**Kick-off: six-axis industrial robot arm**

Our dealers sell machine-tending and handling cells. They need a floor-standing six-axis robot arm that they can unload, bolt down and service without our fitters. Plan for 1,500 a year.

**Work**
- Payload 20 kg, with its centre of mass up to 100 mm ahead of the tool face and 80 mm off its axis. Reach 1,811 mm from the first axis to the wrist centre.
- At least 150°/s on the first three axes, 300°/s on the next two and 450°/s on the last.
- At least 300° of travel on the first axis and two full turns on the last.
- Repeatability ±0.1 mm.
- Two shifts; full load at full stretch for up to a fifth of the cycle.
- If control fails at full speed and load, the first two axes must stop within 15° beyond their range.

**Surroundings**
- Coolant splash and dust: IP54, with IP65 at the wrist.
- Floor fixing: four M16 on a 300 mm square. Tool face: ISO 9409-1-50-4-M6.
- Our existing cabinet supplies 200 V three-phase, 3 kW. Its cables end in heavy-duty plugs of sizes 10 B and 16 B.
- Axis positions must survive unplugging.
- Compressed air and a 24 V tool connection with one input and one output are needed near the elbow, and support for 2 kg of tool lines beyond it.

**Delivery**
- The arm weighs at most 280 kg, or 430 kg with its transport gear.
- Folded, it stands unanchored within 1,200 × 1,000 × 1,600 mm. Fork tines are 150 × 60 mm.

**Cost:** 9,000 dollars works cost, without cabinet.

We have machining, sheet-metal, welding and assembly shops. Regular suppliers cover iron and light-alloy foundry work, forging, extrusion, plastics, rubber, gear cutting and grinding, heat treatment, electronics and coating.

## Design

## What full stretch asks of the joints

I use link lengths of 150, 790, 250 and 835 mm. Reach is 150 + 790 + √(250² + 835²) = 1,812 mm. The load's centre lies 200 mm beyond the wrist centre, so it acts 1.86 m from J2: 20 × 9.81 × 1.86 = 365 N m. The links add about 800 N m by estimate, which makes some 1,160 N m at J2. J3 sees about 400 N m.

With 80 mm of side offset, the load is √(200² + 80²) = 215 mm from the wrist centre. J4 and J5 then hold 42 N m, and J6 holds 16 N m.

One kilogram at the wrist costs 9.81 × 1.66 = 16 N m at J2. That decides the materials beyond the elbow.

## Where the motors and reducers go

| Choice | Alternative | Why it loses |
|---|---|---|
| J3 motor at the elbow | Motor low down, with a parallel link | The 4.7 kg motor costs 4.7 × 9.81 × 0.71 = 33 N m, about 3% of J2's load. A link adds bars and bearings and restricts J3. |
| No balancer | Spring or gas balancer at J2 | It would relieve J2 at full stretch, but adds mass, cost and a wearing part. Peak torque is 3,060 N m against 1,160 static; J2's heating stays open. |
| Spur trains at J4 and J5 | Two more bought precision reducers | Lower backlash, but the cost aim favours gears cut by our supplier. |
| J6 motor inside the wrist | Motor at the elbow, with shafts through J4 and J5 | The 1.24 kg motor costs 20 N m at J2. Shafts would take room in J4's cable bore and need angle gears. |

The lower arm is held from one side. It stands 80 mm further out at the elbow, so the forearm can pass it.

## Six drives

| Axis | Motor and ratio | Continuous / peak, N m | Speed used |
|---|---|---|---|
| J1 | 3 kW, 104/36 × 42 = 121 | 970 / 2,450 | 195°/s |
| J2 | 3 kW, 141 | 1,130 / 3,060 | 175°/s |
| J3 | 1.2 kW, 80/28 × 45 = 129 | 390 / 1,170 | 180°/s |
| J4 | 400 W, 62.7 | 75 / 200 | 360°/s |
| J5 | 400 W, 53.5 | 61 / 110 | 360°/s |
| J6 | 200 W, 50 | 24 / 44 | 550°/s |

J2 is the tightest on speed: 4,200 rpm / 141 = 29.8 rpm, or 179°/s. Its brake holds 12 × 141 = 1,690 N m, above the load at full stretch.

J1 to J3 use bought cycloidal reducers, whose main bearings also carry the links. J1 and J3 are hollow for the wires. J6 uses a strain wave unit with its own crossed roller bearing.

J4 turns on an 80 × 120 mm crossed roller bearing and J5 on a 50 × 80 mm one, with a small ball bearing on its cable side. At J5's peak, the last mesh carries 110 / 0.0475 = 2.3 kN. Both mesh forces add on the idler, to 4.6 kN, so it gets larger bearings than the two countershafts.

Six M8 screws join the forearm to the J4 spindle. At 16 kN each, the joint opens at about 96 kN × 11.3 mm = 1.1 kN m. The arm asks for about 0.8 kN m at three times the static load.

## Stopping an arm that has lost control

A 30 mm steel pin in the turret meets a block on the base for J1. Two more meet the ends of a rib on the lower arm for J2, one at 102° back and one at 100° forward. A single pin for both ways would stop the arm only at 162° forward, but on the floor the elbow comes down at 115°. Rubber sleeves take slow bumps. In a full-speed overrun the pin bends at its seat, from 30³/6 × 355 = 1.6 kN m, and is then replaced. The estimated energy is 1.55 kJ at J1, absorbed within about 12° after contact. J3 turns more than once round, so it has no fixed stop.

## Materials and processes at 1,500 a year

| Pieces | Material | Process and what it asks |
|---|---|---|
| Base | Cast iron | Sand casting; one core, milled from three sides |
| Turret, lower arm | Ductile iron | Sand casting; walls must feed toward risers or chills |
| Elbow, forearm, prong cover | Aluminium A356 | Sand casting; cores form closed rooms that a die could not release |
| Wrist body | Aluminium A356 | Investment casting for a thin, tapered shell |
| Gear covers, J4 cap | Aluminium 6061 | Milled; they need accurate seats |
| Gears | 16MnCr5 | Turned, hobbed, case-hardened, ground |
| Pipes, bearing rings, tool flange | C45 | Turned; seal tracks ground |
| Thin lids, hood | DC01 | Laser-cut; the hood is also bent |
| Cable bracket and stand | S355 | Laser-cut and bent |
| Large motor cover | ABS | Thermoformed and trimmed |
| J3 and socket covers | ABS | Injection-moulded with draft |
| Floor plate, connector panel, hub covers, fork pockets | S235 | Laser-cut plate; sawn box section |
| Stop block | Wear steel 450 HB | Laser-cut and drilled |
| Stop pins | S355 | Turned; seat ground |
| Gaskets | NBR | Die-cut from sheet |

In iron, the 7.6 kg forearm casting would weigh about 20 kg. The extra 12 kg or so would load J2 with some 170 N m.

## Wires that twist, and rooms that stay shut

Wires pass J1, J3 and J4 loose inside nylon liners with bores of 51, 33 and 36 mm. Each twists on its own small diameter. The J6 leads cross J5 in a flat coil that winds like a clock spring.

Between shoulder and elbow the harness leaves the lower arm by a gland, runs through a fabric-sleeved loop and comes back in along the J3 axis. That gives it a straight length to twist on.

Base sockets of sizes 10 B and 16 B can't be interchanged. Four cells on the connector panel keep the encoder counts when the cabinet is unplugged. A 3.2 mm air hose and a four-pin tool socket (24 V, 0 V, one input, one output) end at the elbow. A bracket with five tie mounts carries the tool's own lines along the forearm.

Lip seals close the turning joints, and O-rings close motors and carriers. Covers that carry bearings sit metal to metal on dowels and sealant, because a gasket would move the bearing seats. Plain lids have gaskets.

## Building it and opening it again

1. Join turret, J1 reducer and base, then stand them on the floor plate.
2. Add the J1 motor, the J2 drive and the lower arm.
3. Build the elbow on a bench and bolt it on.
4. Add the forearm, wrist unit and J5 gears.
5. Draw in the harnesses while lids, hub entries and glands are open.
6. Close the rooms, grease them, fit the covers and set the zeros.

Grease ports for J1 to J5 open to the outside, and zero marks show where each axis has its zero. For work, the fork pockets come off and the same four M16 bolts hold the foot to an anchored plate.

## Check against the brief

The model still lacks two changes that are due before release: less play at J5, and a J2 overrun that ends above the floor.

- **Payload and reach:** reach met, 1,812 mm against 1,811. Payload to be tested; the peak torques exceed the static loads above.
- **Duty:** to be tested. At full stretch J2 needs about 1,160 N m against 1,130 continuous, and J3 about 400 against 390. Neither may hold that pose all day. The mean load over the cycle, and from it the life of reducers, gears and bearings in two shifts, must be worked out.
- **Speeds:** met by the drive ratings without load: 175°/s against 150 at the slowest of the first three, 360 against 300 at J4 and J5, 550 against 450 at J6. Under load they aren't shown, and hang on the supply below.
- **Travel:** met, 340° on J1 against 300°, and 900° on J6 against 720°.
- **Repeatability:** missed where the load changes flank, otherwise to be tested. Gear play is about 4 arc minutes at J4 and 9 at J5. Nine minutes is 0.26 mm at the tool face if the load changes flank, or ±0.13 mm. J5's play must come down before release, chiefly in the idler's two meshes, and a trial must show that the whole arm then keeps within ±0.1 mm at the tool face, without binding at J5. Still to be worked out is how the idler is set closer to both its mates, by matched gears or by movable seats: a cold aluminium housing draws the centres together.
- **Overrun within 15°:** to be tested. Estimates are 13° at J1 and 12° at J2, including the gap before contact. On the floor the elbow comes down at 115° forward. J2's range ends at 98°, so even an overrun of the full 15° ends at 98 + 15 = 113°, with the elbow above the floor. At full stretch, though, the load's centre reaches the floor at 90° + arcsin(550 / 1,860) = 107°, before the estimated end at 98 + 12 = 110°, so a runaway arm can still strike the floor with its load. Either J2's range and forward pin must be set back, or the buyer must be asked whether the arm may stand on a pedestal. J2's forward pin must be tried with the arm outstretched, where its weight pulls hardest, and therefore on a pedestal.
- **IP54 and IP65:** to be tested.
- **Interfaces:** met for foot (four M16 on a 300 mm square), tool face (four M6 on a 50 mm circle, 31.5 mm recess), voltage (200 V) and plug sizes (10 B and 16 B). The cabinet's pin order must be asked of the buyer.
- **3 kW supply:** to be tested. The motor ratings total 8.2 kW, so they can't all run at full power together. J2 alone, lifting at full stretch at 150°/s, takes 1,160 × 2.62 = 3.0 kW before losses. The power over the cycle must be worked out, and the cabinet's short-time power asked of the buyer.
- **Positions while unplugged:** provided by the cells; to be tested.
- **Air and signals:** met, with one hose, one input and one output.
- **Tool lines:** five tie mounts are provided; carrying 2 kg in motion is to be tested.
- **Mass:** met, about 250 kg against 280, and 386 kg with transport gear against 430.
- **Folded size:** met, about 840 × 980 × 1,400 mm within 1,200 × 1,000 × 1,600. The estimated centre of mass is near the plate's middle fore and aft; standing unanchored is to be tested.
- **Fork tines:** met, with 170 × 90 mm clear for 150 × 60.
- **Dealers' work:** fork pockets, outside grease ports and zero marks are provided; a dealer has yet to try unloading, bolting down and service.
- **Cost:** not costed; before release, quotes and shop hours must be summed against 9,000 dollars. Spur trains, sand castings, laser-cut lids and the missing balancer serve it.

Other trade-offs:

- The wrist has no central passage for tool lines.
- J2 can go more than 98° forward only on a pedestal, without the forward pin. The other pin then stops it at 162°.
- The solid J1 gear adds 0.0257 × 42² = 45 kg m² at the axis.
- The turret's thick J1 motor block and the boss of J2's forward pin rely on chills, so the first casting must be sectioned at both.

design.py (build123d, millimetres) builds the pieces and their assembly, and ends with product, the parts list, where each made piece names the folder of its shop programs. Its other words: bodies: what moves as one, the first standing still; joins: how the copies of a body hold; joints: a tree, each at 0 in the pose drawn; stops: copies that meet at the end of a range; couples: gears, screws, belts and cables; order: each copy with the way it comes from, and how far; show: about six seconds of the product at work; stands: false if it is held, hung or bolted down; mounted: what a wall, door or bench holds; yearly: how many are made in a year; spec: the ratings, loads, sizes and flows of such a product; drives: what moves each axis; tools: tool points with their payload; harnesses: wires and cables with their ends, holds and runs, cut to length; tolerances: datums, sizes and fits that matter, by piece. Part 1 of 5:

FILE: design.py
"""Six-axis industrial arm, 20 kg at 1811 mm, in its transport pose on a floor plate."""

import math
from bisect import bisect
from collections import defaultdict, namedtuple
from functools import cache
from itertools import accumulate

from build123d import *


X, Y, Z = Vector(1, 0, 0), Vector(0, 1, 0), Vector(0, 0, 1)
UP, DOWN = (Align.CENTER, Align.CENTER, Align.MIN), (Align.CENTER, Align.CENTER, Align.MAX)

# A machined feature: its mouths lie at spots, it goes depth against out; inner is a cored hole, an island or a corner radius.
Cut = namedtuple("Cut", "kind out spots d depth inner", defaults=[0])
FLATS, BORES, HOLES = ("face", "pocket", "notch"), ("bore", "seat", "spigot"), ("hole", "tap", "tap through", "ream", "sink")
# A turned piece: (diameter, length) steps from z = 0 up; a bore of 0 is solid. noses: what the cone at each end takes off the radius, to open a seal's lip.
Turned = namedtuple("Turned", "outside inside noses", defaults=[(), (0, 0)])
Teeth = namedtuple("Teeth", "module count start width backlash shift", defaults=[0])
Gasket = namedtuple("Gasket", "outline radius window window_radius holes")  # outline and window: corners, or a diameter
Liner = namedtuple("Liner", "d wall long")
Motor = namedtuple("Motor", "square corner flange pcd screw spigot shoulder shaft shaft_long key stator brake brake_long cap cap_long socket socket_at")
Reducer = namedtuple("Reducer", "flange flange_thick holes screw body body_long spigot spigot_long carrier length taps tap bore hub hub_out dowel outlet mark")


def on_x(x, points):
    return [Vector(x, y, z) for y, z in points]


def on_y(y, points):
    return [Vector(x, y, z) for x, z in points]


def on_z(z, points):
    return [Vector(x, y, z) for x, y in points]


def polar(radius, angle, centre=(0, 0)):
    return centre[0] + radius * math.cos(math.radians(angle)), centre[1] + radius * math.sin(math.radians(angle))


def ring(count, pcd, centre=(0, 0), start=0):
    return [polar(pcd / 2, start + 360 * k / count, centre) for k in range(count)]


def box(u0, u1, v0, v1):
    return [(u0, v0), (u1, v0), (u1, v1), (u0, v1)]


def square(side, centre=(0, 0), angle=0):
    return ring(4, side * math.sqrt(2), centre, 45 + angle)


def both(points):
    """The points and their mirror images, in order round an outline."""
    return [*points, *[(u, -v) for u, v in reversed(points)]]


def shifted(points, centre):
    return [(u + centre[0], v + centre[1]) for u, v in points]


def tip(teeth):
    return teeth.module * (teeth.count + 2 + 2 * teeth.shift)


def centres(one, other):
    return one.module * (one.count + other.count) / 2


# ---------------------------------------------------------------- axes and pose
SHOULDER_HIGH, SHOULDER_AHEAD, ARM_LONG, ELBOW_OFFSET, FOREARM_LONG, FLANGE_OUT = 525, 150, 790, 250, 835, 100
ARM_BACK, FOREARM_DOWN, WRIST_DOWN = 45, 45, 42
O = (0, 0)
J2 = (-SHOULDER_AHEAD, SHOULDER_HIGH)  # y, z on the turret
J3 = (FOREARM_LONG, -ELBOW_OFFSET)  # y, z on the elbow, from the wrist centre

# ---------------------------------------------------------------- shop sizes
STOCK, DRAFT, LEAD_IN = 3, 1.5, 0.5
SLIP, WIDE_PLAY, BORE_PLAY = 0.02, 0.01, 0.01  # play of a spigot, more in a seat over 100 across, of a pinion on its motor
# What each gear's teeth are ground thin by. A wrist mesh has 0.08 of backlash where its seats are bored from opposite sides, so that the centres may close
# by 0.11, and 0.05 where they are bored in one set-up. That leaves 4 minutes of arc at J4 and 9 at J5.
BACKLASH, WRIST_BACKLASH, CLOSE_BACKLASH = 0.06, 0.04, 0.025
SEAL_LEAD, MARK_WIDE, MARK_DEEP = 4.5, 2, 1  # length of a shaft's cone for a DIN 3760 seal; the zero marks
DOWEL, DOWEL_IN, DOWEL_OUT, PIN, PIN_IN = 6, 10, 6, 3, 5  # ISO 2338 6 x 16 and 3 x 10
DOWEL_PLAY, DOWEL_PLACE, DOWEL_SLOT = 0.03, 0.03, 7  # a dowel's play in the piece that slides over it; the zone of each hole's position; the radial slot in a carrier
BALL_BEARINGS = {6001: (12, 28, 8), 6201: (12, 32, 10), 6203: (17, 40, 12), 6804: (20, 32, 7), 6805: (25, 37, 7)}
J4_ROLLER, J5_ROLLER = (80, 120, 16), (50, 80, 13)
SHRINK, PIPE_GRIP, RING_GRIP = 0.04, 0.07, 0.012  # interference of a wheel, of a pipe's collar, of a small outer ring in its N7 seat
END_FLOAT, NIP = 0.2, 0.1  # end play of a countershaft; how far a crossed roller ring stands proud, so that its clamp bears on it
CORD, CORD_DEEP, CORD_WIDE, GASKET, GASKET_GAP = 1.5, 1.2, 2.1, 0.5, 0.4  # face O-rings and gaskets are squeezed by a fifth
FOAM, FOAM_GAP, FOAM_WIDE = 6, 4.5, 8  # sponge is squeezed by a quarter
PORT, PORT_PLUG, GLAND = 9.728, 8, 32  # the grease ports' Rp 1/8 of ISO 7-1 and the length of its plug; the glands' M32 of EN 60423
PITCH = {3: 0.5, 4: 0.7, 5: 0.8, 6: 1, 8: 1.25, 10: 1.5, 12: 1.75, 16: 2, PORT: 0.907, GLAND: 1.5}
TAP_DRILL = {3: 2.5, 4: 3.3, 5: 4.2, 6: 5, 8: 6.8, 10: 8.5, 12: 10.2, 16: 14, PORT: 8.8, GLAND: 30.5}
CLEAR = {3: 3.4, 4: 4.5, 5: 5.5, 6: 6.6, 8: 9, 10: 11, 12: 13.5, 16: 18}
HEAD = {3: (5.5, 2.5), 4: (7, 3), 5: (8.5, 4), 6: (10, 5), 8: (13, 6), 10: (16, 8), 12: (18, 10), 16: (24, 14)}  # ISO 4762: head, key


def sealed_seat(out, spots, d, depth, inner=0):
    """A seat with the recess for a face O-ring round its mouth."""
    return Cut("bore", out, spots, round(d) + 2 * CORD_WIDE, CORD_DEEP, inner), Cut("seat", out, [p - out * CORD_DEEP for p in spots], d, depth - CORD_DEEP, inner)


def grease_port(out, spot, depth):
    """A drilling from the outside to a gear room, tapped for a taper plug"""
    return Cut("hole", out, [spot], TAP_DRILL[8], depth), Cut("tap", out, [spot], PORT, PORT_PLUG + 2)


def zero_mark(out, start, end):
    """A notch that stands opposite its mate on the next link when the axis is at its zero"""
    side = out.cross(end - start).normalized() * (MARK_WIDE / 2)
    return Cut("notch", out, [start - side, end - side, end + side, start + side], MARK_WIDE, MARK_DEEP, 0.49 * MARK_WIDE)


# ---------------------------------------------------------------- bought drives
MOTOR_PILOT, MOTOR_SEAT = 5, 5.5  # a spigot reaches well past the O-ring's recess and the lead-in of its seat
BIG_MOTOR = Motor(130, 165, 12, 145, 8, 110, 8, 24, 50, 8, 110, 112, 50, 76, 42, 28, 108)
ELBOW_MOTOR = Motor(100, 132, 10, 115, 8, 95, 6, 19, 45, 6, 84, 86, 40, 64, 32, 21, 130)
FLAT_MOTOR = Motor(80, 104, 8, 90, 6, 70, 6, 11, 30, 4, 54, 62, 30, 48, 24, 0, 0)
HAND_MOTOR = Motor(60, 79, 6, 70, 4, 50, 6, 11, 26, 4, 66, 54, 29, 44, 24, 0, 0)
ELBOW_SOCKET = polar(44, -60)  # on the back of the brake, well away from the wires that twist along J3
J1_REDUCER = Reducer(260, 14, ring(16, 244, start=11.25)[2:], 10, 210, 54, 216, 12, 160, 64, ring(9, 124), 12, 62, 96, 24, polar(62, -20), polar(70, 100), -90)
J2_REDUCER = Reducer(221, 20, ring(16, 202), 10, 182, 54, 182, 20, 150, 64, ring(12, 120), 12, 44, 40, 32, polar(60, 105), polar(38, 15), 0)
J3_REDUCER = Reducer(190, 14, ring(12, 174)[1:], 8, 158, 46, 156, 8, 124, 56, ring(8, 90), 10, 42, 68, 18, polar(45, 112.5), polar(50, 22.5), 0)
SPIGOT_DEEP, PILOT, PILOT_WALL = 4, 4, 6  # carrier in its link; a centre gear's pilot: height, and diameter over the bore
J1_HUB_HOLES, J3_HUB_HOLES = ring(6, 82), ring(6, 58)
OUTLET_RING = 10  # grease goes in on a reducer's motor side and leaves through its carrier, over an O-ring of this bore
J6_BODY, J6_LONG, J6_OUTPUT, J6_PILOT = 76, 41, 54, 20
J6_HOLES, J6_OUT_HOLES, J6_PIN, J6_MARK, J6_PLUG = ring(12, 69), ring(8, 42, start=22.5), (-21, 0), 15, -75

# ---------------------------------------------------------------- plastic tubes that keep the twisting wires off the metal of J1, J3 and J4
J1_LINER, J3_LINER, J4_LINER, LINER_PLAY = Liner(55, 2, 156), Liner(36, 1.5, 142), Liner(40, 2, 140), 0.2

# ---------------------------------------------------------------- gears
J1_GEAR_TEETH, J1_PINION_TEETH = Teeth(2, 104, 0, 18, BACKLASH), Teeth(2, 36, 0, 20, BACKLASH)
J3_GEAR_TEETH, J3_PINION_TEETH = Teeth(1.5, 80, 0, 14, BACKLASH), Teeth(1.5, 28, 0, 16, BACKLASH)
J4_GEAR_TEETH, J4_SHAFT_TEETH = Teeth(1.5, 107, 25, 16, WRIST_BACKLASH, -0.3), Teeth(1.5, 13, 10, 19, WRIST_BACKLASH, 0.3)
J4_WHEEL_TEETH, J4_PINION_TEETH = Teeth(1, 99, 2, 10, WRIST_BACKLASH, -0.3), Teeth(1, 13, 0, 12, WRIST_BACKLASH, 0.3)
J5_GEAR_TEETH, J5_IDLER_TEETH = Teeth(1.25, 76, 0, 15, CLOSE_BACKLASH), Teeth(1.25, 64, 13, 15, CLOSE_BACKLASH)
J5_SLOW_TEETH, J5_SHAFT_TEETH = Teeth(1.25, 66, 0, 8, CLOSE_BACKLASH), Teeth(1.25, 17, 9, 15.5, CLOSE_BACKLASH)
J5_FAST_TEETH, J5_PINION_TEETH = Teeth(1, 74, 0, 8, WRIST_BACKLASH), Teeth(1, 24, 0, 12, WRIST_BACKLASH)
J1_RATIO, J2_RATIO, J3_RATIO, J6_RATIO = 42, 141, 45, 50

J1_GEAR = Turned([(tip(J1_GEAR_TEETH), 18)], [(J1_REDUCER.bore + PILOT_WALL, 18)])
J1_PINION = Turned([(tip(J1_PINION_TEETH), 20), (42, 23)], [(BIG_MOTOR.shaft + BORE_PLAY, 43)])
J3_GEAR = Turned([(tip(J3_GEAR_TEETH), 14)], [(J3_REDUCER.bore + PILOT_WALL, 14)])
J3_PINION = Turned([(tip(J3_PINION_TEETH), 16), (32, 24)], [(ELBOW_MOTOR.shaft + BORE_PLAY, 40)])
J4_GEAR = Turned([(70, 25), (tip(J4_GEAR_TEETH), 16), (76, 18), (88, 8), (80, 12)], [(J4_LINER.d + LINER_PLAY, 79)], (2, 0))
J4_SHAFT = Turned([(12, 8), (15, 2), (tip(J4_SHAFT_TEETH), 19), (15 + SHRINK, 15), (12, 8)])
J4_WHEEL = Turned([(24, 2), (tip(J4_WHEEL_TEETH), 10)], [(15, 12)])
J4_PINION = Turned([(tip(J4_PINION_TEETH), 12), (11, 16), (20, 8), (22, 28)], [(0, 36), (FLAT_MOTOR.shaft + BORE_PLAY, 28)])
J5_GEAR = Turned([(tip(J5_GEAR_TEETH), 15), (60, 4.5), (50, 9)], [(20, 28.5)])
J5_IDLER = Turned([(17, 12), (22, 1), (tip(J5_IDLER_TEETH), 15), (15, 9.5), (12, 10)])
J5_SHAFT = Turned([(12, 8), (15, 1), (tip(J5_SHAFT_TEETH), 15.5), (16 + SHRINK, 8), (15, 1), (12, 8)])
J5_SLOW = Turned([(tip(J5_SLOW_TEETH), 8)], [(16, 8)])
J5_FAST = Turned([(tip(J5_FAST_TEETH), 8)], [(16, 8)])
J5_PINION = Turned([(tip(J5_PINION_TEETH), 12), (21, 22)], [(16, 9.5), (FLAT_MOTOR.shaft + BORE_PLAY, 24.5)])
J4_KEYWAY_END = 39  # the keyway is slotted down to a cross hole
J4_PINION_CUTS = [Cut("hole", -Z, on_z(0, [O]), CLEAR[4], 36), Cut("hole", X, [Vector(11, 0, J4_KEYWAY_END)], 5, 7)]
KEY_PROUD = {8: 3, 6: 2.5, 4: 1.5}  # DIN 6885; the hub's keyway is 0.3 deeper
J1_GEAR_CUTS = [Cut("hole", Z, on_z(18, J1_HUB_HOLES), CLEAR[6], 18)]
J3_GEAR_CUTS = [Cut("hole", Z, on_z(14, J3_HUB_HOLES), CLEAR[5], 14)]
NECK_HOLES, WRIST_HOLES = ring(6, 55), ring(8, 36)
J4_GEAR_CUTS = [Cut("hole", Z, on_z(79, NECK_HOLES), CLEAR[8], 79)]
J5_GEAR_CUTS = [Cut("hole", -Z, on_z(0, WRIST_HOLES), CLEAR[5], 28.5), Cut("bore", -Z, on_z(0, WRIST_HOLES), 10, 5.5)]

# ---------------------------------------------------------------- pipes and bearing rings
J1_PIPE = Turned([(72, 6), (60, 126)], [(J1_LINER.d + LINER_PLAY, 132)], (0, 1.5))
J3_PIPE = Turned([(50, 5), (40, 118)], [(J3_LINER.d + LINER_PLAY, 123)], (0, 1))
J4_CLAMP = Turned([(80 - SLIP, 4 - NIP), (90, 5), (70, 15)], [(J4_LINER.d + LINER_PLAY, 24 - NIP)], (0, 2))
J4_RETAINER = Turned([(142.6, 12), (116, 9), (79.9, 3)], [(108, 6.5), (90, 10), (72, 7.5)])
J5_RETAINER = Turned([(100, 4)], [(68, 4)])
J5_SEAL_RING = Turned([(60, 5)], [(50, 5)])
# The cable side of J5 is a cassette that is built on the wrist, in the open: a carrier with lip seal and bearing, and a plastic cup for the coil of the J6 leads.
CASSETTE_D, CASSETTE_X, WRIST_SIDE, TRUNNION_END = 70, 56, 40.5, 53
J5_SLEEVE = Turned([(28, 5.5)], [(25.03, 5.5)])
J5_CARRIER = Turned([(CASSETTE_D - SLIP, 4.85), (CASSETTE_D - 2 * CORD_DEEP, 2.15), (CASSETTE_D - SLIP, 7.5)], [(33, 2.5), (37, 12)])
COIL_CUP = Turned([(33.08, 2.5), (CASSETTE_D - 1, 10.8)], [(29, 4), (65, 9.3)])
COIL_CUP_CUTS = [Cut("bore", Z, on_z(13.3, [polar(34, -25)]), 26, 9.3)]  # lets the coil's tail out
LEAD_GUIDE = Turned([(18.08, 15), (27, 4.5), (24, 8.5)], [(15, 18.5), (19, 9.5)])  # lines the wrist's trunnion, and is the drum on which the J6 leads coil
J4_RETAINER_HOLES, J5_RETAINER_HOLES, J4_CAP_HOLES = ring(16, 132, start=11.25), ring(16, 89, start=11.25), square(74)
J4_CAP_ON, J4_SEAL_ON = 21, 16.5  # up the retainer
J4_CLAMP_CUTS = [Cut("hole", -Z, on_z(0, NECK_HOLES), CLEAR[8], 24 - NIP)]
J4_RETAINER_CUTS = [Cut("hole", Z, on_z(12, J4_RETAINER_HOLES), CLEAR[6], 12), Cut("tap", Z, on_z(J4_CAP_ON, J4_CAP_HOLES), 5, 10)]
DRUM_GAP, DRUM_TIE = 25, 110  # where the leads leave the drum, and where they are tied to it
LEAD_GUIDE_CUTS = [Cut("bore", Z, on_z(28, [polar(11, DRUM_GAP)]), 18, 8.5)]
LEAD_GUIDE_DRILLING = [Cut("hole", Vector(*polar(1, DRUM_TIE)), on_z(21.5, [polar(12, DRUM_TIE)]), 3, 4)]
J5_RETAINER_CUTS = [Cut("hole", Z, on_z(4, J5_RETAINER_HOLES), CLEAR[3], 4), Cut("sink", Z, on_z(4, J5_RETAINER_HOLES), 6.72, 3.36)]  # ISO 10642

# ---------------------------------------------------------------- buffer stops of J1 and J2
J1_TRAVEL, J2_BACK, J2_FORWARD, OVERRUN = 170, 100, 98, 2
# The rubber takes a slow bump. In an overrun at full speed and load the mild steel pin bends at its seat, and is then renewed.
# The block and the arm's rib stay elastic.
STOP_PIN_D = 30
STOP_PIN = Turned([(STOP_PIN_D + SHRINK, 73), (24, 34)])
STOP_SEAT, BUFFER_D, BUFFER_LONG = 45, 32, 32
J1_STOP_R, J2_STOP_R = 170, 130
J2_STOP_ANGLES = -56, -118  # of the pins that stop the arm backward and forward; without the second, the first stops it at 162 degrees forward
STOP_BLOCK_Z, STOP_BLOCK_THICK, STOP_FINGER = 235, 25, 10
STOP_BLOCK = both([(-108, 22), (-90, 66), (-118, 78), (-148, STOP_FINGER), (-184, STOP_FINGER)])
STOP_BLOCK_HOLES = [polar(123, 180 + angle) for angle in (-27, -9, 9, 27)]
STOP_BLOCK_CUTS = [Cut("hole", Z, on_z(STOP_BLOCK_THICK, STOP_BLOCK_HOLES), 12.5, STOP_BLOCK_THICK)]
J1_STOP = round(180 - math.degrees(math.asin((STOP_FINGER + BUFFER_D / 2) / J1_STOP_R)), 2)
J2_STOP_SPOTS, J2_STOPS = [polar(J2_STOP_R, angle, J2) for angle in J2_STOP_ANGLES], (-J2_BACK - OVERRUN, J2_FORWARD + OVERRUN)
STOP_RIB_X, STOP_RIB_THICK, STOP_RIB_HIGH, STOP_RIB_DRAFT, STOP_RIB_SHORT = -96, 12, 58, 7.5, 7

# ---------------------------------------------------------------- floor plate and base
PLATE_WIDE, PLATE_DEEP, PLATE_THICK = 836, 764, 25
FOOT, FOOT_THICK, FOOT_CORNER, FOOT_RELIEF = 343, 20, 14, box(-72, 72, 125, 218)
FOOT_HOLES, EYE_HOLES = square(300), box(-388, 388, -303, 303)
BASE_HIGH, BASE_LOW_D, BASE_TOP_D, BASE_ROOF = 240, 380, 292, 215
STOP_PAD = [(x, y) for y, x in both([(-66, 60), (-116, 67), (-129, 42), (-135, 15), (-120, 11)])]
PANEL_Y, PANEL_THICK = 200, 5
PANEL_OUTLINE, PANEL_WINDOW = box(-88, 88, 24, 196), box(-70, 70, 42, 178)
PANEL_HOLES = [(x, z) for x in (-79, 79) for z in (34, 110, 186)]
Socket = namedtuple("Socket", "spot window holes flange pins")
SIGNAL_SOCKET = Socket((-42, 83), (35, 60), box(-16, 16, -41.5, 41.5), 93, (6, 7, 4.5, 6.5, 1.6))  # bulkhead housing of size 10 B
POWER_SOCKET = Socket((42, 83), (35, 82), box(-16, 16, -51.5, 51.5), 113, (4, 10, 6.5, 6.5, 2.5))  # size 16 B
SOCKET_SCREWS = [p for socket in (SIGNAL_SOCKET, POWER_SOCKET) for p in shifted(socket.holes, socket.spot)]
BATTERY_SPOT, BATTERY_HOLES, BATTERY_LEAD = (-26, 163.5), [(-39, 0), (39, 0)], (-26, 160)
BOARD_SPOT, BOARD_SIZE, BOARD_HOLES, BOARD_OFF = (36, 157), (50, 40, 1.6), box(-20, 20, -15, 15), 10
AIR_INLET, EARTH_SPOT, LOCK_WASHER = (0, 98), (0, 118), 0.6
BASE_EARTH = Vector(-59, 186, 140)  # on a lug in the panel's window
PLATE_CUTS = [Cut("tap through", Z, on_z(PLATE_THICK, FOOT_HOLES), 16, PLATE_THICK), Cut("tap through", Z, on_z(PLATE_THICK, EYE_HOLES), 12, PLATE_THICK)]
BASE_TOOLING = ring(4, 175, start=45)  # for the fixture's screws
FOOT_PINS = [(-160, 100), (160, 100)]  # take the locating pins of the robot's place
J1_DRAIN = Vector(J1_REDUCER.outlet[0], 141, 224)
BASE_CUTS = [
    Cut("face", -Z, on_z(-STOCK, box(-175, 175, -175, 212)), 0, STOCK),
    Cut("face", Z, on_z(BASE_HIGH + STOCK, box(-112, 112, -140, 112)), 0, STOCK),
    *[Cut("pocket", -Z, [p.rotate(Axis.Z, turn) for p in on_z(0, FOOT_RELIEF)], 0, 2, 10.5) for turn in (0, 90, 180, 270)],
    Cut("seat", Z, on_z(BASE_HIGH, [O]), J1_REDUCER.carrier + WIDE_PLAY, SPIGOT_DEEP),
    *sealed_seat(Z, on_z(BASE_HIGH - SPIGOT_DEEP, [O]), 72 - PIPE_GRIP, 6),
    Cut("bore", Z, on_z(BASE_HIGH - 10, [O]), 56, 18),
    Cut("hole", Z, on_z(BASE_HIGH - SPIGOT_DEEP, J1_REDUCER.taps), CLEAR[12], 24),
    Cut("ream", Z, on_z(BASE_HIGH - SPIGOT_DEEP, [J1_REDUCER.dowel]), DOWEL, DOWEL_IN),
    Cut("bore", Z, on_z(BASE_HIGH - SPIGOT_DEEP, [J1_REDUCER.outlet]), OUTLET_RING + 2 * CORD, CORD_DEEP),
    Cut("bore", Z, on_z(BASE_HIGH - SPIGOT_DEEP - CORD_DEEP, [J1_REDUCER.outlet]), 9, 15),
    Cut("pocket", Z, on_z(STOP_BLOCK_Z + 1, both([(-102, 22), (-80, 72), (-124, 90), (-160, 30)])), 0, 1, 10.5),
    Cut("tap through", Z, on_z(STOP_BLOCK_Z, STOP_BLOCK_HOLES), 12, 28),
    zero_mark(Z, *on_z(BASE_HIGH, [polar(r, J1_REDUCER.mark) for r in (100, 114)])),
    Cut("bore", -Z, on_z(BASE_ROOF - 2, [O]), 150, 2, 50),
    Cut("ream", -Z, on_z(0, FOOT_PINS), 10, 12),
    Cut("face", Y, on_y(PANEL_Y + 6, box(-98, 98, 0, 200)), 0, 6),
    Cut("tap", Y, on_y(PANEL_Y, PANEL_HOLES), 5, 12),
    Cut("bore", Y, [J1_DRAIN + Y * 10], 16, 10),
    Cut("pocket", Y, on_y(BASE_EARTH.Y + STOCK, shifted(box(-9, 22, -20, 20), (BASE_EARTH.X, BASE_EARTH.Z))), 0, STOCK, 5.5),
    Cut("tap", Y, [BASE_EARTH], 5, 9),
]
BASE_DRILLING = [Cut("hole", Z, on_z(FOOT_THICK + 2, FOOT_HOLES), CLEAR[8], 30), Cut("hole", Z, on_z(BASE_HIGH + STOCK, BASE_TOOLING), CLEAR[8], 31)]
BASE_HEAD_SEATS = [Cut("bore", Z, on_z(FOOT_THICK + 36, FOOT_HOLES), 62, 36)]
BASE_BOLT_HOLES = [Cut("hole", Z, on_z(FOOT_THICK, FOOT_HOLES), CLEAR[16], FOOT_THICK + 5)]
BASE_DRAIN = [Cut("hole", Y, [J1_DRAIN], TAP_DRILL[8], 70), Cut("tap", Y, [J1_DRAIN], 8, 12)]

# ---------------------------------------------------------------- cable stay
STAY_THICK, STAY_WIDE, STAY_FOOT, STAY_LEG, STAY_HOLES, STAY_TAP, CLINCH_HOLE = 2.5, 20, 32, 70, (-13, -25), 59, 6.4
STAY_SLOTS = [box(-4, 4, z - 1.5, z + 1.5) for z in (20, 35, 50)]  # for cable ties


def stay_holes(place):
    return [(place * Pos(x, 0, 0)).position for x in STAY_HOLES]


def at(point, axis, toward=None):
    """The place whose z lies along axis, and whose x points toward the given way."""
    return Plane(Vector(point), x_dir=toward, z_dir=axis).location


PANEL_STAY = at((0, PANEL_Y + GASKET_GAP, 76), -Y, Z)
WALL_STAY, FLOOR_STAY = at((43, 12, 520), -X, -Y), at((-108, 72, 359), Z, -Y)
ELBOW_STAY = at((66, 828, -184), -Z, Y)
PANEL_CUTS = [
    Cut("tap through", Z, on_z(PANEL_THICK, SOCKET_SCREWS + shifted(BATTERY_HOLES, BATTERY_SPOT)), 4, PANEL_THICK),
    Cut("tap through", Z, on_z(PANEL_THICK, shifted(BOARD_HOLES, BOARD_SPOT)), 3, PANEL_THICK),
    Cut("tap through", Z, on_z(PANEL_THICK, [(p.X, p.Z) for p in stay_holes(PANEL_STAY)] + [EARTH_SPOT]), 5, PANEL_THICK),
    Cut("tap through", Z, on_z(PANEL_THICK, [AIR_INLET]), 12, PANEL_THICK),
]

# ---------------------------------------------------------------- turret and its cover
FLOOR_LOW, FLOOR_TOP, FLOOR_D, GEAR_ROOF = 300, 360, 264, 350
J1_MOTOR_ANGLE, J1_MOTOR_Z = 22.5, 374
J1_MOTOR_SPOT = polar(centres(J1_GEAR_TEETH, J1_PINION_TEETH), J1_MOTOR_ANGLE)
J2_FACE, J2_MOTOR_X, J2_MOTOR_TURN = -62, -14, 34
SEAM, WALL_THICK = 54, 12
# Outlines across the shoulder: y, z, and how far each corner's blend reaches.
BARREL_LEFT = [(-131, 270, 5), (-139, 304, 10), (-273, 501, 48), (-253, 593, 48), (-179, 645, 48), (-91, 633, 48), (-35, 568, 48), (-35, 270, 5)]
COVER_SEAM = [(-126, 336, 10), (-243, 515, 32), (-264, 590, 28), (-240, 642, 30), (-105, 646, 28), (-55, 676, 19), (26, 676, 26), (152, 616, 30), (152, 350, 24)]
BARREL_RIGHT = [(-131, 270, 5), (-131, 348, 10), *COVER_SEAM[1:5], (-36, 570, 40), (-36, 270, 5)]
# The J2 motor's room at its floor and at its mouth; it widens with the barrel, so that the wall freezes from the rim toward the riser
ROOM_FLOOR = [(-124, 364), (-236, 522), (-248, 586), (-202, 625), (-110, 623), (-46, 562), (-46, 380), (-80, 364)]
ROOM_MOUTH = [*ROOM_FLOOR[:2], (-250, 600), (-228, 633), (-110, 631), *ROOM_FLOOR[5:]]
COVER_SHOULDER = [(-122, 343, 14), (-208, 478, 34), (-214, 570, 26), (-196, 614, 26), (-52, 626, 20), (-20, 666, 20), (48, 669, 26), (142, 596, 30), (142, 358, 24)]
COVER_END = [(-108, 368, 16), (-121, 410, 16), (-123, 540, 16), (-116, 576, 16), (-40, 585, 20), (5, 586, 20), (55, 580, 22), (110, 563, 22), (116, 368, 20)]
COVER_SHOULDER_X, COVER_END_X, COVER_BLEND, COVER_EDGE, COVER_WALL, COVER_GAP, LUG_GAP = 198, 235, 16, 8, 2.5, 1.5, 0.25
COVER_NOTCH = [(30, -122), (72, -122), (128, -52), (204, -52), (204, 126), (30, 126)]  # clears the turret's floor
COVER_GATE = [(30, -122), (90, -122), (128, -84), (250, -84), (250, 170), (30, 170)]  # clears the fork pocket
COVER_SCREW_X, COVER_SCREWS = 69, [(0, 0.4), (1, 0.55), (3, 0.75), (5, 0.1), (7, 0.5)]  # side of the outline, share along its straight part
STOP_LUG = box(-112, -80, -160, -70)
POCKET_WIDE, POCKET_HIGH, POCKET_LONG, POCKET_WALL, POCKET_R = 200, 100, 210, 5, 14
POCKET_IN, POCKET_Y, POCKET_Z, POCKET_HOLES, SPACER_LONG = 197, 25, 302, [(-55, 20), (55, 20)], 40
POCKET_SPACER = Turned([(32, SPACER_LONG)], [(CLEAR[12], SPACER_LONG)])
POCKET_PLATE, POCKET_PLATE_THICK = box(-80, 80, -35, 35), 8  # spreads the lifting moment over the tube's wall
POCKET_BOLTS = shifted(POCKET_HOLES, (POCKET_Y, POCKET_Z))
POCKET_CUTS = [Cut("hole", -X, on_x(-POCKET_WIDE / 2, POCKET_HOLES), CLEAR[12], POCKET_WALL), Cut("hole", X, on_x(POCKET_WIDE / 2, POCKET_HOLES), 28, POCKET_WALL)]
WALL_WINDOW, J1_INLET, J2_INLET = (5, 610), (-10, 88), polar(79, -26, J2)
J2_PORT = Vector(-30, -35, J2_INLET[1])  # on the back of the barrel, outside the motor cover
TURRET_TOOLING = [(-142, 25), (146, -32), (-136, 102)]  # for the fixture's screws
BOOT_SEAT, BOOT_Z, BOOT_HIGH, BOOT_NECK = 66, 372, 132, 20
TURRET_CUTS = [
    Cut("face", -Z, on_z(FLOOR_LOW - STOCK, box(-162, 202, -162, 154)), 0, STOCK),
    Cut("seat", -Z, on_z(FLOOR_LOW, [O]), J1_REDUCER.spigot + WIDE_PLAY, GEAR_ROOF - FLOOR_LOW - 3, 204),
    Cut("bore", -Z, on_z(GEAR_ROOF - 3, [O]), J1_REDUCER.spigot - 2, 3, 50),
    Cut("seat", -Z, on_z(GEAR_ROOF, [O]), 80, 8, 50),
    Cut("bore", -Z, on_z(GEAR_ROOF + 8, [O]), BOOT_SEAT, BOOT_Z - GEAR_ROOF - 7, 50),
    Cut("tap", -Z, on_z(FLOOR_LOW, J1_REDUCER.holes), 10, 20),
    Cut("seat", -Z, on_z(FLOOR_LOW, [(J1_STOP_R, 0)]), STOP_PIN_D, STOP_SEAT),
    Cut("hole", -Z, on_z(FLOOR_LOW, TURRET_TOOLING), CLEAR[8], J1_MOTOR_Z + STOCK - FLOOR_LOW),
    Cut("pocket", Z, on_z(J1_MOTOR_Z + STOCK, box(62, 212, -13, 127)), 0, STOCK, 10.5),
    *sealed_seat(Z, on_z(J1_MOTOR_Z, [J1_MOTOR_SPOT]), BIG_MOTOR.spigot + WIDE_PLAY, 6),
    Cut("bore", Z, on_z(J1_MOTOR_Z - 6, [J1_MOTOR_SPOT]), 82, 57),
    Cut("tap", Z, on_z(J1_MOTOR_Z, ring(4, BIG_MOTOR.pcd, J1_MOTOR_SPOT, 45)), 8, 16),
    Cut("pocket", Z, on_z(FLOOR_TOP, box(-123, -93, 62, 112)), 0, 1, 10.5),
    Cut("tap", Z, stay_holes(FLOOR_STAY), 5, 10),
    Cut("bore", Z, on_z(FLOOR_TOP, [J1_INLET]), 22, 1),
    Cut("tap through", Z, on_z(FLOOR_TOP - 1, [J1_INLET]), 8, 9),
    Cut("bore", -X, on_x(J2_FACE - STOCK, [J2]), 236, STOCK, 160),
    Cut("seat", -X, on_x(J2_FACE, [J2]), J2_REDUCER.spigot + WIDE_PLAY, 21, 170),
    Cut("bore", -X, on_x(J2_FACE + 21, [J2]), J2_REDUCER.spigot - 4, 3, 96),
    Cut("seat", -X, on_x(J2_FACE + 24, [J2]), BIG_MOTOR.spigot + WIDE_PLAY, J2_MOTOR_X - J2_FACE - 24, 96),  # the motor's seat is cut in line with the reducer's
    Cut("bore", -X, on_x(J2_FACE - 14, J2_STOP_SPOTS), 40, 14),
    Cut("seat", -X, on_x(J2_FACE, J2_STOP_SPOTS), STOP_PIN_D, STOP_SEAT),
    Cut("tap", -X, on_x(J2_FACE, shifted(J2_REDUCER.holes, J2)), 10, 19),
    Cut("hole", -X, on_x(J2_FACE + 24, [J2_INLET]), 8, 12),
    Cut("face", -X, on_x(SPACER_LONG - POCKET_IN - STOCK, box(-50, 118, 296, 362)), 0, STOCK),
    Cut("tap", -X, on_x(SPACER_LONG - POCKET_IN, POCKET_BOLTS), 12, 20),
    Cut("pocket", -X, on_x(SEAM - WALL_THICK, box(2, 52, 505, 535)), 0, 1, 10.5),
    Cut("tap through", -X, stay_holes(WALL_STAY), 5, WALL_THICK - 1),
    Cut("face", X, on_x(POCKET_IN + STOCK, box(-50, 124, 296, 378)), 0, STOCK),
    Cut("tap", X, on_x(POCKET_IN, POCKET_BOLTS), 12, 20),
    Cut("pocket", X, on_x(J2_MOTOR_X + STOCK, square(134, J2, J2_MOTOR_TURN)), 0, STOCK, 24),
    Cut("bore", X, on_x(J2_MOTOR_X, [J2]), BIG_MOTOR.spigot + 2 * CORD_WIDE, CORD_DEEP, 96),
    Cut("tap", X, on_x(J2_MOTOR_X, ring(4, BIG_MOTOR.pcd, J2, 45 + J2_MOTOR_TURN)), 8, 16),
]

# ---------------------------------------------------------------- lower arm
ARM_IN, ARM_OUT, ARM_MID, ARM_WALL, HUB_FLOOR = -122, -215, -168, 8, -142  # at the shoulder
ARM_CRANK, SHOULDER_R, ELBOW_R, HUB_COVER_THICK = 80, 113, 106, 5  # the elbow hub stands ARM_CRANK further out, so that the elbow passes the arm
ARM_LEAN, ARM_SPAN = math.degrees(math.atan2(ARM_CRANK, ARM_LONG)), math.hypot(ARM_CRANK, ARM_LONG)
# Along the arm, front, rear, half thickness, fullness
ARM_ROWS = [(along, front, rear, -half, half, full, 0) for along, front, rear, half, full in [
    (-SHOULDER_R, -SHOULDER_R, SHOULDER_R, 36, 6), (30, -113, 110, 36, 6), (200, -110, 76, 41, 4.5), (400, -108, 56, 43, 4), (560, -108, 60, 42, 4), (700, -110, 90, 38, 5),
    (ARM_SPAN - 14, -108, 104, 36, 6), (ARM_SPAN + ELBOW_R, -ELBOW_R, ELBOW_R, 36, 6)]]
ARM_PARTING = Pos(ARM_MID, 0, 0) * Rot(0, -90 - ARM_LEAN, 0)
ARM_FORM = dict(start=(SHOULDER_R, "z"), end=(ELBOW_R, "z"), at=Plane(ARM_PARTING))
HUB_PAD, HUB_OPENING, HUB_COVER_HOLES, ARM_EARTH = 180, 148, ring(6, 164), Vector(HUB_FLOOR, 0, -24)
ENTRY_HOLE, ENTRY_HOLES, ENTRY_FLANGE = 80, ring(4, 92, start=45), 7  # the harness passes each hub cover with its plugs on, and a two-piece entry then shuts the hole
Hub = namedtuple("Hub", "spot crank reducer port_r")
SHOULDER_HUB, ELBOW_HUB = Hub(O, 0, J2_REDUCER, SHOULDER_R - 5), Hub((0, ARM_LONG), ARM_CRANK, J3_REDUCER, ELBOW_R - 5)
# The harness leaves the arm below the elbow and comes back in along the J3 axis, so that it has a straight length to twist on
LOOP_ALONG, LOOP_BOSS = 646, [(26, -102, 30), (0, -121, 34), (-18, -120, 32), (-50, -88, 26)]  # the boss: off the parting, front, half length
LOOP_GLAND = ARM_PARTING * at((LOOP_ALONG, -104, -34), (0, -1, -1), X)
LOOP = [(-166, -151, 641), (-184, -183, 604), (-234, -191, 590), (-283, -191, 613), (-313, -188, 660), (-331, -184, 712), (-339, -171, 765), (-340, -145, 814),
        (-339, -108, 854), (-342, -62, 883), (-354, -9, 887), (-375, 21, 850), (-363, 8, 801)]
SLEEVE_D, SLEEVE_CUFF, SLEEVE_FOLDS, SLEEVE_TIE = 48, 41.6, 44, 4
SLEEVE_STRAPS = 5  # hook-and-loop tapes inside the sleeve hold the harness to its stiffening wire


def hub_port(hub):
    """Where a reducer's old grease leaves the arm, on the rear of the hub"""
    out = Vector(0, *hub.reducer.outlet).normalized()
    return at(Vector(ARM_IN - hub.crank - 12, *hub.spot) + out * hub.port_r, out, X)


ARM_CUTS = [
    *[cut for hub in (SHOULDER_HUB, ELBOW_HUB) for cut in (
        Cut("bore", X, on_x(ARM_IN - hub.crank + STOCK, [hub.spot]), HUB_PAD + 4, STOCK),
        Cut("seat", X, on_x(ARM_IN - hub.crank, [hub.spot]), hub.reducer.carrier + WIDE_PLAY, SPIGOT_DEEP),
        Cut("hole", X, on_x(ARM_IN - hub.crank - SPIGOT_DEEP, shifted(hub.reducer.taps, hub.spot)), CLEAR[hub.reducer.tap], 19),
        Cut("ream", X, on_x(ARM_IN - hub.crank - SPIGOT_DEEP, shifted([hub.reducer.dowel], hub.spot)), DOWEL, DOWEL_IN),
        Cut("bore", X, on_x(ARM_IN - hub.crank - SPIGOT_DEEP, shifted([hub.reducer.outlet], hub.spot)), OUTLET_RING + 2 * CORD, CORD_DEEP),
        Cut("bore", X, on_x(ARM_IN - hub.crank - SPIGOT_DEEP - CORD_DEEP, shifted([hub.reducer.outlet], hub.spot)), 9, 10.5),
        zero_mark(X, *on_x(ARM_IN - hub.crank, [polar(r, hub.reducer.mark, hub.spot) for r in (80, 94)])),
        Cut("bore", -X, on_x(ARM_OUT - hub.crank - STOCK, [hub.spot]), HUB_PAD + 4, STOCK, HUB_OPENING - 10),
        Cut("bore", -X, on_x(HUB_FLOOR - hub.crank - 2, [hub.spot]), HUB_OPENING - 6, 2),
        Cut("tap through", -X, on_x(ARM_OUT - hub.crank, shifted(HUB_COVER_HOLES, hub.spot)), 5, 16))],
    Cut("bore", X, on_x(STOP_RIB_X, [polar(J2_STOP_R, angle - stop) for angle, stop in zip(J2_STOP_ANGLES, J2_STOPS)]), BUFFER_D, 30),
    Cut("tap", -X, [ARM_EARTH], 5, 9),
    Cut("bore", X, on_x(ARM_IN - SPIGOT_DEEP, [O]), 50 + 2 * CORD, CORD_DEEP),
    *sealed_seat(X, on_x(ARM_IN - ARM_CRANK - SPIGOT_DEEP, [ELBOW_HUB.spot]), 50 - PIPE_GRIP, 5),
    Cut("bore", X, on_x(ARM_IN - ARM_CRANK - 9, [ELBOW_HUB.spot]), 42, 14),
]
ARM_TOOLING = [(y, z) for y in (-50, 10) for z in (200, 590)]  # vent the core and take the fixture's screws
ARM_DRILLING = [Cut("hole", X, on_x(ARM_IN - z * ARM_CRANK / ARM_LONG, [(y, z)]), CLEAR[8], 90) for y, z in ARM_TOOLING]
ARM_BUNGS = {hand: [Vector(ARM_MID - z * ARM_CRANK / ARM_LONG + 34.5 * hand, y, z) for y, z in ARM_TOOLING] for hand in (1, -1)}
ARM_PORTS = [Cut("tap through", Plane(LOOP_GLAND).z_dir, [LOOP_GLAND.position], GLAND, 30),
             *[cut for hub in (SHOULDER_HUB, ELBOW_HUB) for cut in grease_port(Plane(hub_port(hub)).z_dir, hub_port(hub).position, hub.port_r - math.hypot(*hub.reducer.outlet))]]
HUB_COVER_CUTS = [Cut("tap through", Z, on_z(HUB_COVER_THICK, ENTRY_HOLES), 5, HUB_COVER_THICK)]

# ---------------------------------------------------------------- elbow; y runs back from the wrist centre
CASE_FRONT, CASE_SEAM, CASE_BACK, CASE_R = 655, 667, 738, 8
CASE_OUTLINE = [(-102, 42), (-36, 99), (42, 99), (178, 6), (178, -59), (142, -99), (-42, -104), (-102, -44)]
CASE_HOLES = [(-93, 19), (-68, 60), (-33, 90), (33, 90), (80, 62), (127, 30), (169, 1), (169, -52), (124, -90), (61, -92), (-10, -94), (-68, -66), (-93, -28)]
CASE_DOWELS = [(2, 92), (150, -74)]
J4_SHAFT_ANGLE, J4_MOTOR_ANGLE = -20, 62
J4_SHAFT_SPOT = polar(centres(J4_GEAR_TEETH, J4_SHAFT_TEETH), J4_SHAFT_ANGLE)
J4_MOTOR_SPOT = polar(centres(J4_WHEEL_TEETH, J4_PINION_TEETH), J4_MOTOR_ANGLE, J4_SHAFT_SPOT)
J4_BEARING_Y, J4_RING_Y, J4_WHEEL_ROOM, J4_STEADY_Y = 712, 728, 703, 716.5
J4_CAP_Y, J4_CAP_SIDE, J4_CAP_R, J4_CAP_LONG = J4_RING_Y + J4_CAP_ON, 92, 14, 52
CAP_GLAND = at((0, J4_CAP_Y + J4_CAP_LONG / 2, -J4_CAP_SIDE / 2), -Z, X)
J4_CAP_END, J4_CAP_SUNK, J4_LID_THICK, J4_LID_HOLES = J4_CAP_Y + J4_CAP_LONG, 10, 3, ring(4, 90, start=30)  # the harness is led round its corner with the lid off
J4_CAP_CUTS = [
    *sealed_seat(-Y, on_y(J4_CAP_Y, [O]), 80, 4),
    Cut("bore", -Y, on_y(J4_CAP_Y + 4, [O]), 76, J4_CAP_LONG - 3.5),
    Cut("hole", -Y, on_y(J4_CAP_Y, J4_CAP_HOLES), 5.8, J4_CAP_LONG),
    Cut("bore", Y, on_y(J4_CAP_END, J4_CAP_HOLES), 9.5, J4_CAP_SUNK),
    Cut("tap", Y, on_y(J4_CAP_END, J4_LID_HOLES), 4, 10),
]
J4_CAP_DRILLING = [Cut("tap through", -Z, [CAP_GLAND.position], GLAND, 13)]
HOOD_LEFT, HOOD_RIGHT, HOOD_LOW, HOOD_TOP, HOOD_FRONT, HOOD_BACK, HOOD_THICK = 61, 160, -46, 72, 758, 915, 1.5
HOOD_EDGE, HOOD_RELIEF, HOOD_HOLES = HOOD_FRONT + STOCK + 1, 3.5, [(85, -40), (136, -40)]
HOOD_SHORT = 28  # the left wall stops short of the brake's punch, and a skirt closes it
SKIRT_OUTLINE, SKIRT_HOLES = box(HOOD_EDGE, HOOD_BACK - HOOD_RELIEF, -68, 22), [(812, -60), (834, -60)]
HOOD_STAY = at((HOOD_LEFT + HOOD_THICK + STAY_THICK, 880, HOOD_LOW), Z, -X)
HOOD_SCREW = (HOOD_STAY * Pos(STAY_THICK + HOOD_THICK, 0, STAY_TAP)).position
HOOD_SIDE_SCREW = Vector(HOOD_RIGHT, 769, -12)
CASE_PAD_Z, CASE_PAD_HOLES = 103, box(-25, 25, 679, 725)
CASE_RIB = [(84, 67), (118, 67), (140, 48), (140, 28)]
CHAMBER_LEFT, CHAMBER_RIGHT, CHAMBER_BACK, CHAMBER_LOW, CHAMBER_ROOF, ROOF_THICK, ROOF_HOLE = -70, 178, 852, -185, -72, 8, 32
CHIN_OUTLINE, CHIN_LEFT, CHIN_RIGHT, AIR_OUTLET = [(680, -90), (680, -155), (704, -188), (745, -188), (745, -90)], -40, 136, (714, -148)
CHIN_BEVEL = [(-58, -130), (10, -210), (-58, -210)]
J3_FACE = ARM_IN - ARM_CRANK - SPIGOT_DEEP + J3_REDUCER.length
J3_MOTOR_X, J3_BRIDGE = J3_FACE + 62, [(-144, -189), (-144, -156), (-104, -136), (-20, -136), (-20, -184), (-84, -189)]
J3_MOTOR_SPOT = polar(centres(J3_GEAR_TEETH, J3_PINION_TEETH), 0, J3)

J3_COVER_OUTLINE, J3_COVER_END, J3_COVER_R, MOULD_WALL = [(771, -194), (771, -278), (802, -307), (976, -307), (976, -194)], 160, 14, 2.5
# The J3 cover shuts the wires in. Its rim and the slot in its top bear on sponge rubber; the motor's heat leaves through its flange into the housing.
J3_SEAT_X, J3_COVER_DRAFT = J3_MOTOR_X + STOCK, 0.6
J3_COVER_X = J3_SEAT_X + FOAM_GAP
J3_COVER_STEP = [(J3_COVER_X, 760), (-55, 760), (-55, 808), (J3_COVER_X, 812)]
J3_COVER_SLOT = [(J3_COVER_X, 792.5), (137, 795), (137, 839), (J3_COVER_X, 841.5)]
J3_COVER_TOP = Pos(J3_COVER_X, 0, J3_COVER_OUTLINE[0][1]) * Rot(0, J3_COVER_DRAFT, 0) * Pos(-J3_COVER_X, 0, 0)
J3_STRIP = box(-100, 147, 784, 851)  # the outside of the strip round the slot
SEAL_BLOCK, SEAL_BLOCK_LONG = [(766, -190), (766, -280), (800, -312), (814, -312), (814, -190)], 40
J3_COVER_EAR, J3_EAR_HOLES = box(918, 962, -329, -305), [(927, -320), (953, -320)]
J3_COVER_SCREW, J3_COVER_LUG = Vector(127, 775.8, -243), [(797, -180), (797, -212), (775.8, -232), (775.8, -252), (792, -252), (809, -226), (809, -180)]
SIDE_OUTLINE = [(716, 3), (790, 3), (790, -22), (851, -22), (851, -184), (739, -184), (739, -84), (716, -84)]
SIDE_HOLES = [(728, -10), (728, -32), (728, -52), (744, -78), (744, -176), (846, -176), (846, -146)]
SIDE_X, SIDE_THICK, TOOL_SOCKET = CHAMBER_RIGHT + GASKET_GAP, 3, (805, -94)
SOCKET_COVER, SOCKET_COVER_HOLES = (86, 84, 62.5), [(-30, -30), (30, 30)]
SOCKET_COVER_SLOT = [(-9, 0), (9, 0), (7, 52), (-7, 52)]  # lets the tool's cable out underneath
J3_PINION_BOSS = 68
J3_PORT, J4_INLET = Vector(J3_FACE + 22, *polar(J3_PINION_BOSS / 2, 0, J3_MOTOR_SPOT)), polar(81, 127)
J4_OUTLET = Vector(CHAMBER_RIGHT, 694, -46)
ELBOW_CUTS = [
    Cut("face", -Y, on_y(CASE_SEAM - STOCK, box(-104, 182, -106, 108)), 0, STOCK),
    Cut("bore", -Y, on_y(CASE_SEAM, [O]), 168, 22, 92),
    Cut("bore", -Y, on_y(CASE_SEAM, [J4_SHAFT_SPOT]), 106, J4_WHEEL_ROOM - CASE_SEAM),
    Cut("bore", -Y, on_y(CASE_SEAM, [J4_MOTOR_SPOT]), 22, 46),
    Cut("seat", -Y, on_y(J4_WHEEL_ROOM, [J4_SHAFT_SPOT]), 28 - RING_GRIP, 8),
    Cut("bore", -Y, on_y(J4_WHEEL_ROOM + 8, [J4_SHAFT_SPOT]), 22, 1),
    Cut("tap", -Y, on_y(CASE_SEAM, CASE_HOLES), 6, 16),
    Cut("ream", -Y, on_y(CASE_SEAM, CASE_DOWELS), DOWEL, DOWEL_IN),
    Cut("bore", Y, on_y(HOOD_FRONT + STOCK, [O]), 143, HOOD_FRONT + STOCK - J4_RING_Y + NIP, 92),
    *sealed_seat(Y, on_y(J4_RING_Y - NIP, [O]), J4_ROLLER[1], J4_ROLLER[2] - NIP, 92),
    Cut("bore", Y, on_y(J4_BEARING_Y, [O]), 106, 25, 92),
    Cut("pocket", Y, on_y(HOOD_FRONT + STOCK, box(50, 151.5, -24, 84)), 0, STOCK, 10.5),
    *sealed_seat(Y, on_y(HOOD_FRONT, [J4_MOTOR_SPOT]), FLAT_MOTOR.spigot, MOTOR_SEAT),
    Cut("bore", Y, on_y(HOOD_FRONT - MOTOR_SEAT, [J4_MOTOR_SPOT]), 42, HOOD_FRONT - MOTOR_SEAT - 7 - J4_STEADY_Y),
    Cut("seat", Y, on_y(J4_STEADY_Y + 7, [J4_MOTOR_SPOT]), 32 - RING_GRIP, 7),
    Cut("bore", Y, on_y(J4_STEADY_Y, [J4_MOTOR_SPOT]), 28, 1),
    Cut("bore", Y, on_y(J4_STEADY_Y - 1, [J4_MOTOR_SPOT]), 22, 4),
    Cut("tap", Y, on_y(HOOD_FRONT, ring(4, FLAT_MOTOR.pcd, J4_MOTOR_SPOT, 45)), 6, 15),
    Cut("bore", Y, on_y(CASE_BACK, [J4_INLET]), 16, 1),
    Cut("hole", Y, on_y(CASE_BACK - 1, [J4_INLET]), TAP_DRILL[8], 49),
    Cut("tap", Y, on_y(CASE_BACK - 1, [J4_INLET]), 8, 12),
    Cut("bore", -X, on_x(J3_FACE - STOCK, [J3]), 204, STOCK, 110),
    Cut("seat", -X, on_x(J3_FACE, [J3]), J3_REDUCER.spigot + WIDE_PLAY, 12, 110),
    Cut("bore", -X, on_x(J3_FACE + 12, [J3]), 130, 28, 34),
    Cut("seat", -X, on_x(J3_FACE + 40, [J3]), 62, 7, 34),
    Cut("bore", -X, on_x(J3_FACE + 47, [J3]), 44, 19, 34),
    Cut("tap", -X, on_x(J3_FACE, shifted(J3_REDUCER.holes, J3)), 8, 19),
    Cut("face", X, on_x(CHAMBER_RIGHT + STOCK, box(660, 855, -188, 12)), 0, STOCK),
    Cut("tap", X, on_x(CHAMBER_RIGHT, SIDE_HOLES), 5, 12),
    Cut("bore", X, on_x(CHIN_RIGHT, [AIR_OUTLET]), 24, 1),
    Cut("tap through", X, on_x(CHIN_RIGHT - 1, [AIR_OUTLET]), 12, 9),
    Cut("hole", X, [J4_OUTLET], TAP_DRILL[8], 45),
    Cut("tap", X, [J4_OUTLET], 8, 12),
    Cut("pocket", X, on_x(J3_COVER_X + STOCK, box(903, 977, -346, -303)), 0, STOCK, 10.5),
    Cut("pocket", X, on_x(J3_SEAT_X, square(ELBOW_MOTOR.square + 3, J3_MOTOR_SPOT)), 0, STOCK, 10.5),
    *sealed_seat(X, on_x(J3_MOTOR_X, [J3_MOTOR_SPOT]), ELBOW_MOTOR.spigot, MOTOR_SEAT),
    Cut("bore", X, on_x(J3_MOTOR_X - MOTOR_SEAT, [J3_MOTOR_SPOT]), 50, 55 - MOTOR_SEAT),
    Cut("tap", X, on_x(J3_MOTOR_X, ring(4, ELBOW_MOTOR.pcd, J3_MOTOR_SPOT, 45)), 8, 14),
    Cut("tap", X, on_x(J3_COVER_X, J3_EAR_HOLES), 5, 10),
    Cut("bore", Z, on_z(CHAMBER_ROOF, [(0, CAP_GLAND.position.Y)]), ROOF_HOLE, ROOF_THICK + 1),
    Cut("tap through", Z, stay_holes(HOOD_STAY), 5, 8),
    Cut("face", Z, on_z(CASE_PAD_Z + STOCK, box(-42, 42, 668, 740)), 0, STOCK),
    Cut("tap", Z, on_z(CASE_PAD_Z, CASE_PAD_HOLES), 6, 10),
    Cut("pocket", -Z, on_z(CHAMBER_LOW, box(51, 81, 794, 838)), 0, 1, 10.5),
    Cut("tap through", -Z, stay_holes(ELBOW_STAY), 5, 7),
]

# ---------------------------------------------------------------- forearm
FORK_LEFT, FORK_IN, FORK_RIGHT, FORK_HALF, FORK_R, THROAT = -73, -41, 37, 60, 10, 110
FORK_PLAN = [(-78, -59), (FORK_IN, -59), (FORK_IN, 99), (-32, THROAT), (42, THROAT), (42, 384), (10, 390), (10, 434), (-60, 434), (-60, 384), (-56, 376), (-68, 360), (-70, 338), (-78, 332)]
NECK_D, NECK_END, NECK_FLAT, NECK_SEAT, NECK_WINDOW = 112, CASE_FRONT - 1, 43, 9, box(416, 512, -26, 26)
NECK_STAY, NECK_GROMMET = at((NECK_FLAT, 478, 17), -X, Z), (452, 4)
# The room from the fork into the neck follows the waist: y, left, right, half height
WAIST_ROOM = [(320, -59, 24, 50), (356, -59, 24, 50), (376, -47, 24, 44), (424, -47, 24, 44)]
SCOOP_ANGLE, SCOOP_D, SCOOP_OFF = 40, 110, 15
FORK_PAD_Z, FORK_PAD_HOLES = 61, square(30, (0, 408))
J5_BEARING_IN, J5_RING_X, J5_WALL, J5_ROOM_X, J5_MOTOR_X, J5_PORTS = -45.5, -58.5, -53.5, -79, -38, [(46, -37), (275, 0)]
FORK_STAY = at((J5_MOTOR_X, 292, 12), X, Z)
J5_IDLER_Y, J5_SLOW_Y, J5_FAST_Y, J5_MOTOR_Y = accumulate([centres(J5_GEAR_TEETH, J5_IDLER_TEETH), centres(J5_IDLER_TEETH, J5_SHAFT_TEETH), centres(J5_SLOW_TEETH, J5_SHAFT_TEETH), centres(J5_FAST_TEETH, J5_PINION_TEETH)])
J5_SHAFT_SPOTS, J5_MOTOR_SPOT = [(y, 0) for y in (J5_IDLER_Y, J5_SLOW_Y, J5_FAST_Y)], (J5_MOTOR_Y, 0)
J5_BEARINGS = [(6203, 6201), (6001, 6001), (6001, 6001)]  # of each shaft, in the cover and in the wall; both tooth forces add on the idler, to 4.6 kN at the peak
GEAR_COVER_OUTLINE, GEAR_COVER_OUT = both([(-58, 26), (-25, 59.5), (330, 59.5)]), -82
GEAR_COVER_RIB, GEAR_COVER_DOWELS, GEAR_DOWEL_OUT = 12, [(110, 51), (200, -51)], 5.5  # the rib backs the bearing seats
GEAR_COVER_LUGS, LUG_WIDE, SCALLOP_Z = (-22, 35, 86, 158, 230, 295), 14, 56.5
GEAR_COVER_HOLES = both([(-51, 22), *[(y, 51) for y in GEAR_COVER_LUGS], (320, 26)])
PRONG_IN, PRONG_OUT, PRONG_R, PRONG_FLANGE = 48, 78, 39, 5
PRONG_HOLES, PRONG_DOWELS = both([(134 + 70 * k, 51) for k in range(4)]), [(166, 50.5), (304, -50.5)]
COIL_ROOM_X, COIL_ROOM_END, COIL_CLIP, LID_WINDOW = 57, 67.5, (56, 6), box(22, 126, -17, 17)
CASSETTE_SCREW = Vector(CASSETTE_X - 2.3, 0, -PRONG_R)  # keeps the cassette from turning
CLIP_BORE, CLIP_OFF = 4.6, 9.5
LID_OUTLINE, LID_THICK, LID_SUNK, LID_HOLES = box(5, 142, -29, 29), 2, 4.5, both([(12, 23), (73.5, 23), (135, 23)])
NECK_PLATE_OUTLINE, NECK_PLATE_THICK, NECK_PLATE_HOLES = box(390, 535, -50, 50), 3, both([(399, 42), (462.5, 42), (526, 42)])
BRACKET_THICK, BRACKET_Z, BRACKET_RIM, BRACKET_FRONT, BRACKET_TAB, BRACKET_LEG_END, BRACKET_BACK, BRACKET_NOTCH = 3, -22, 9, 21, 48, 337, 436, 85
BRACKET_PATH, BRACKET_SPOT = shifted([(119.5, BRACKET_Z), (PRONG_OUT, BRACKET_Z), (PRONG_OUT, 41.5)], (BRACKET_THICK / 2, -BRACKET_THICK / 2)), (36, 33.5)
TIE_MOUNTS = [(98, y) for y in (32, 60, 159, 258, 357)]
STAND_SPOT, STAND_FOOT, STAND_WIDE = (421, 30), (96, 421), 30
STAND_PATH = shifted([(NECK_FLAT + NECK_PLATE_THICK, 36), (NECK_FLAT + NECK_PLATE_THICK, 16), (82, 16), (82, BRACKET_Z), (103, BRACKET_Z)], (BRACKET_THICK / 2, BRACKET_THICK / 2))
BRACKET_CUTS = [Cut("tap through", Z, on_z(BRACKET_Z, [(100, 46), *[(114, y + 10) for _, y in TIE_MOUNTS[1:]]]), 4, BRACKET_THICK)]
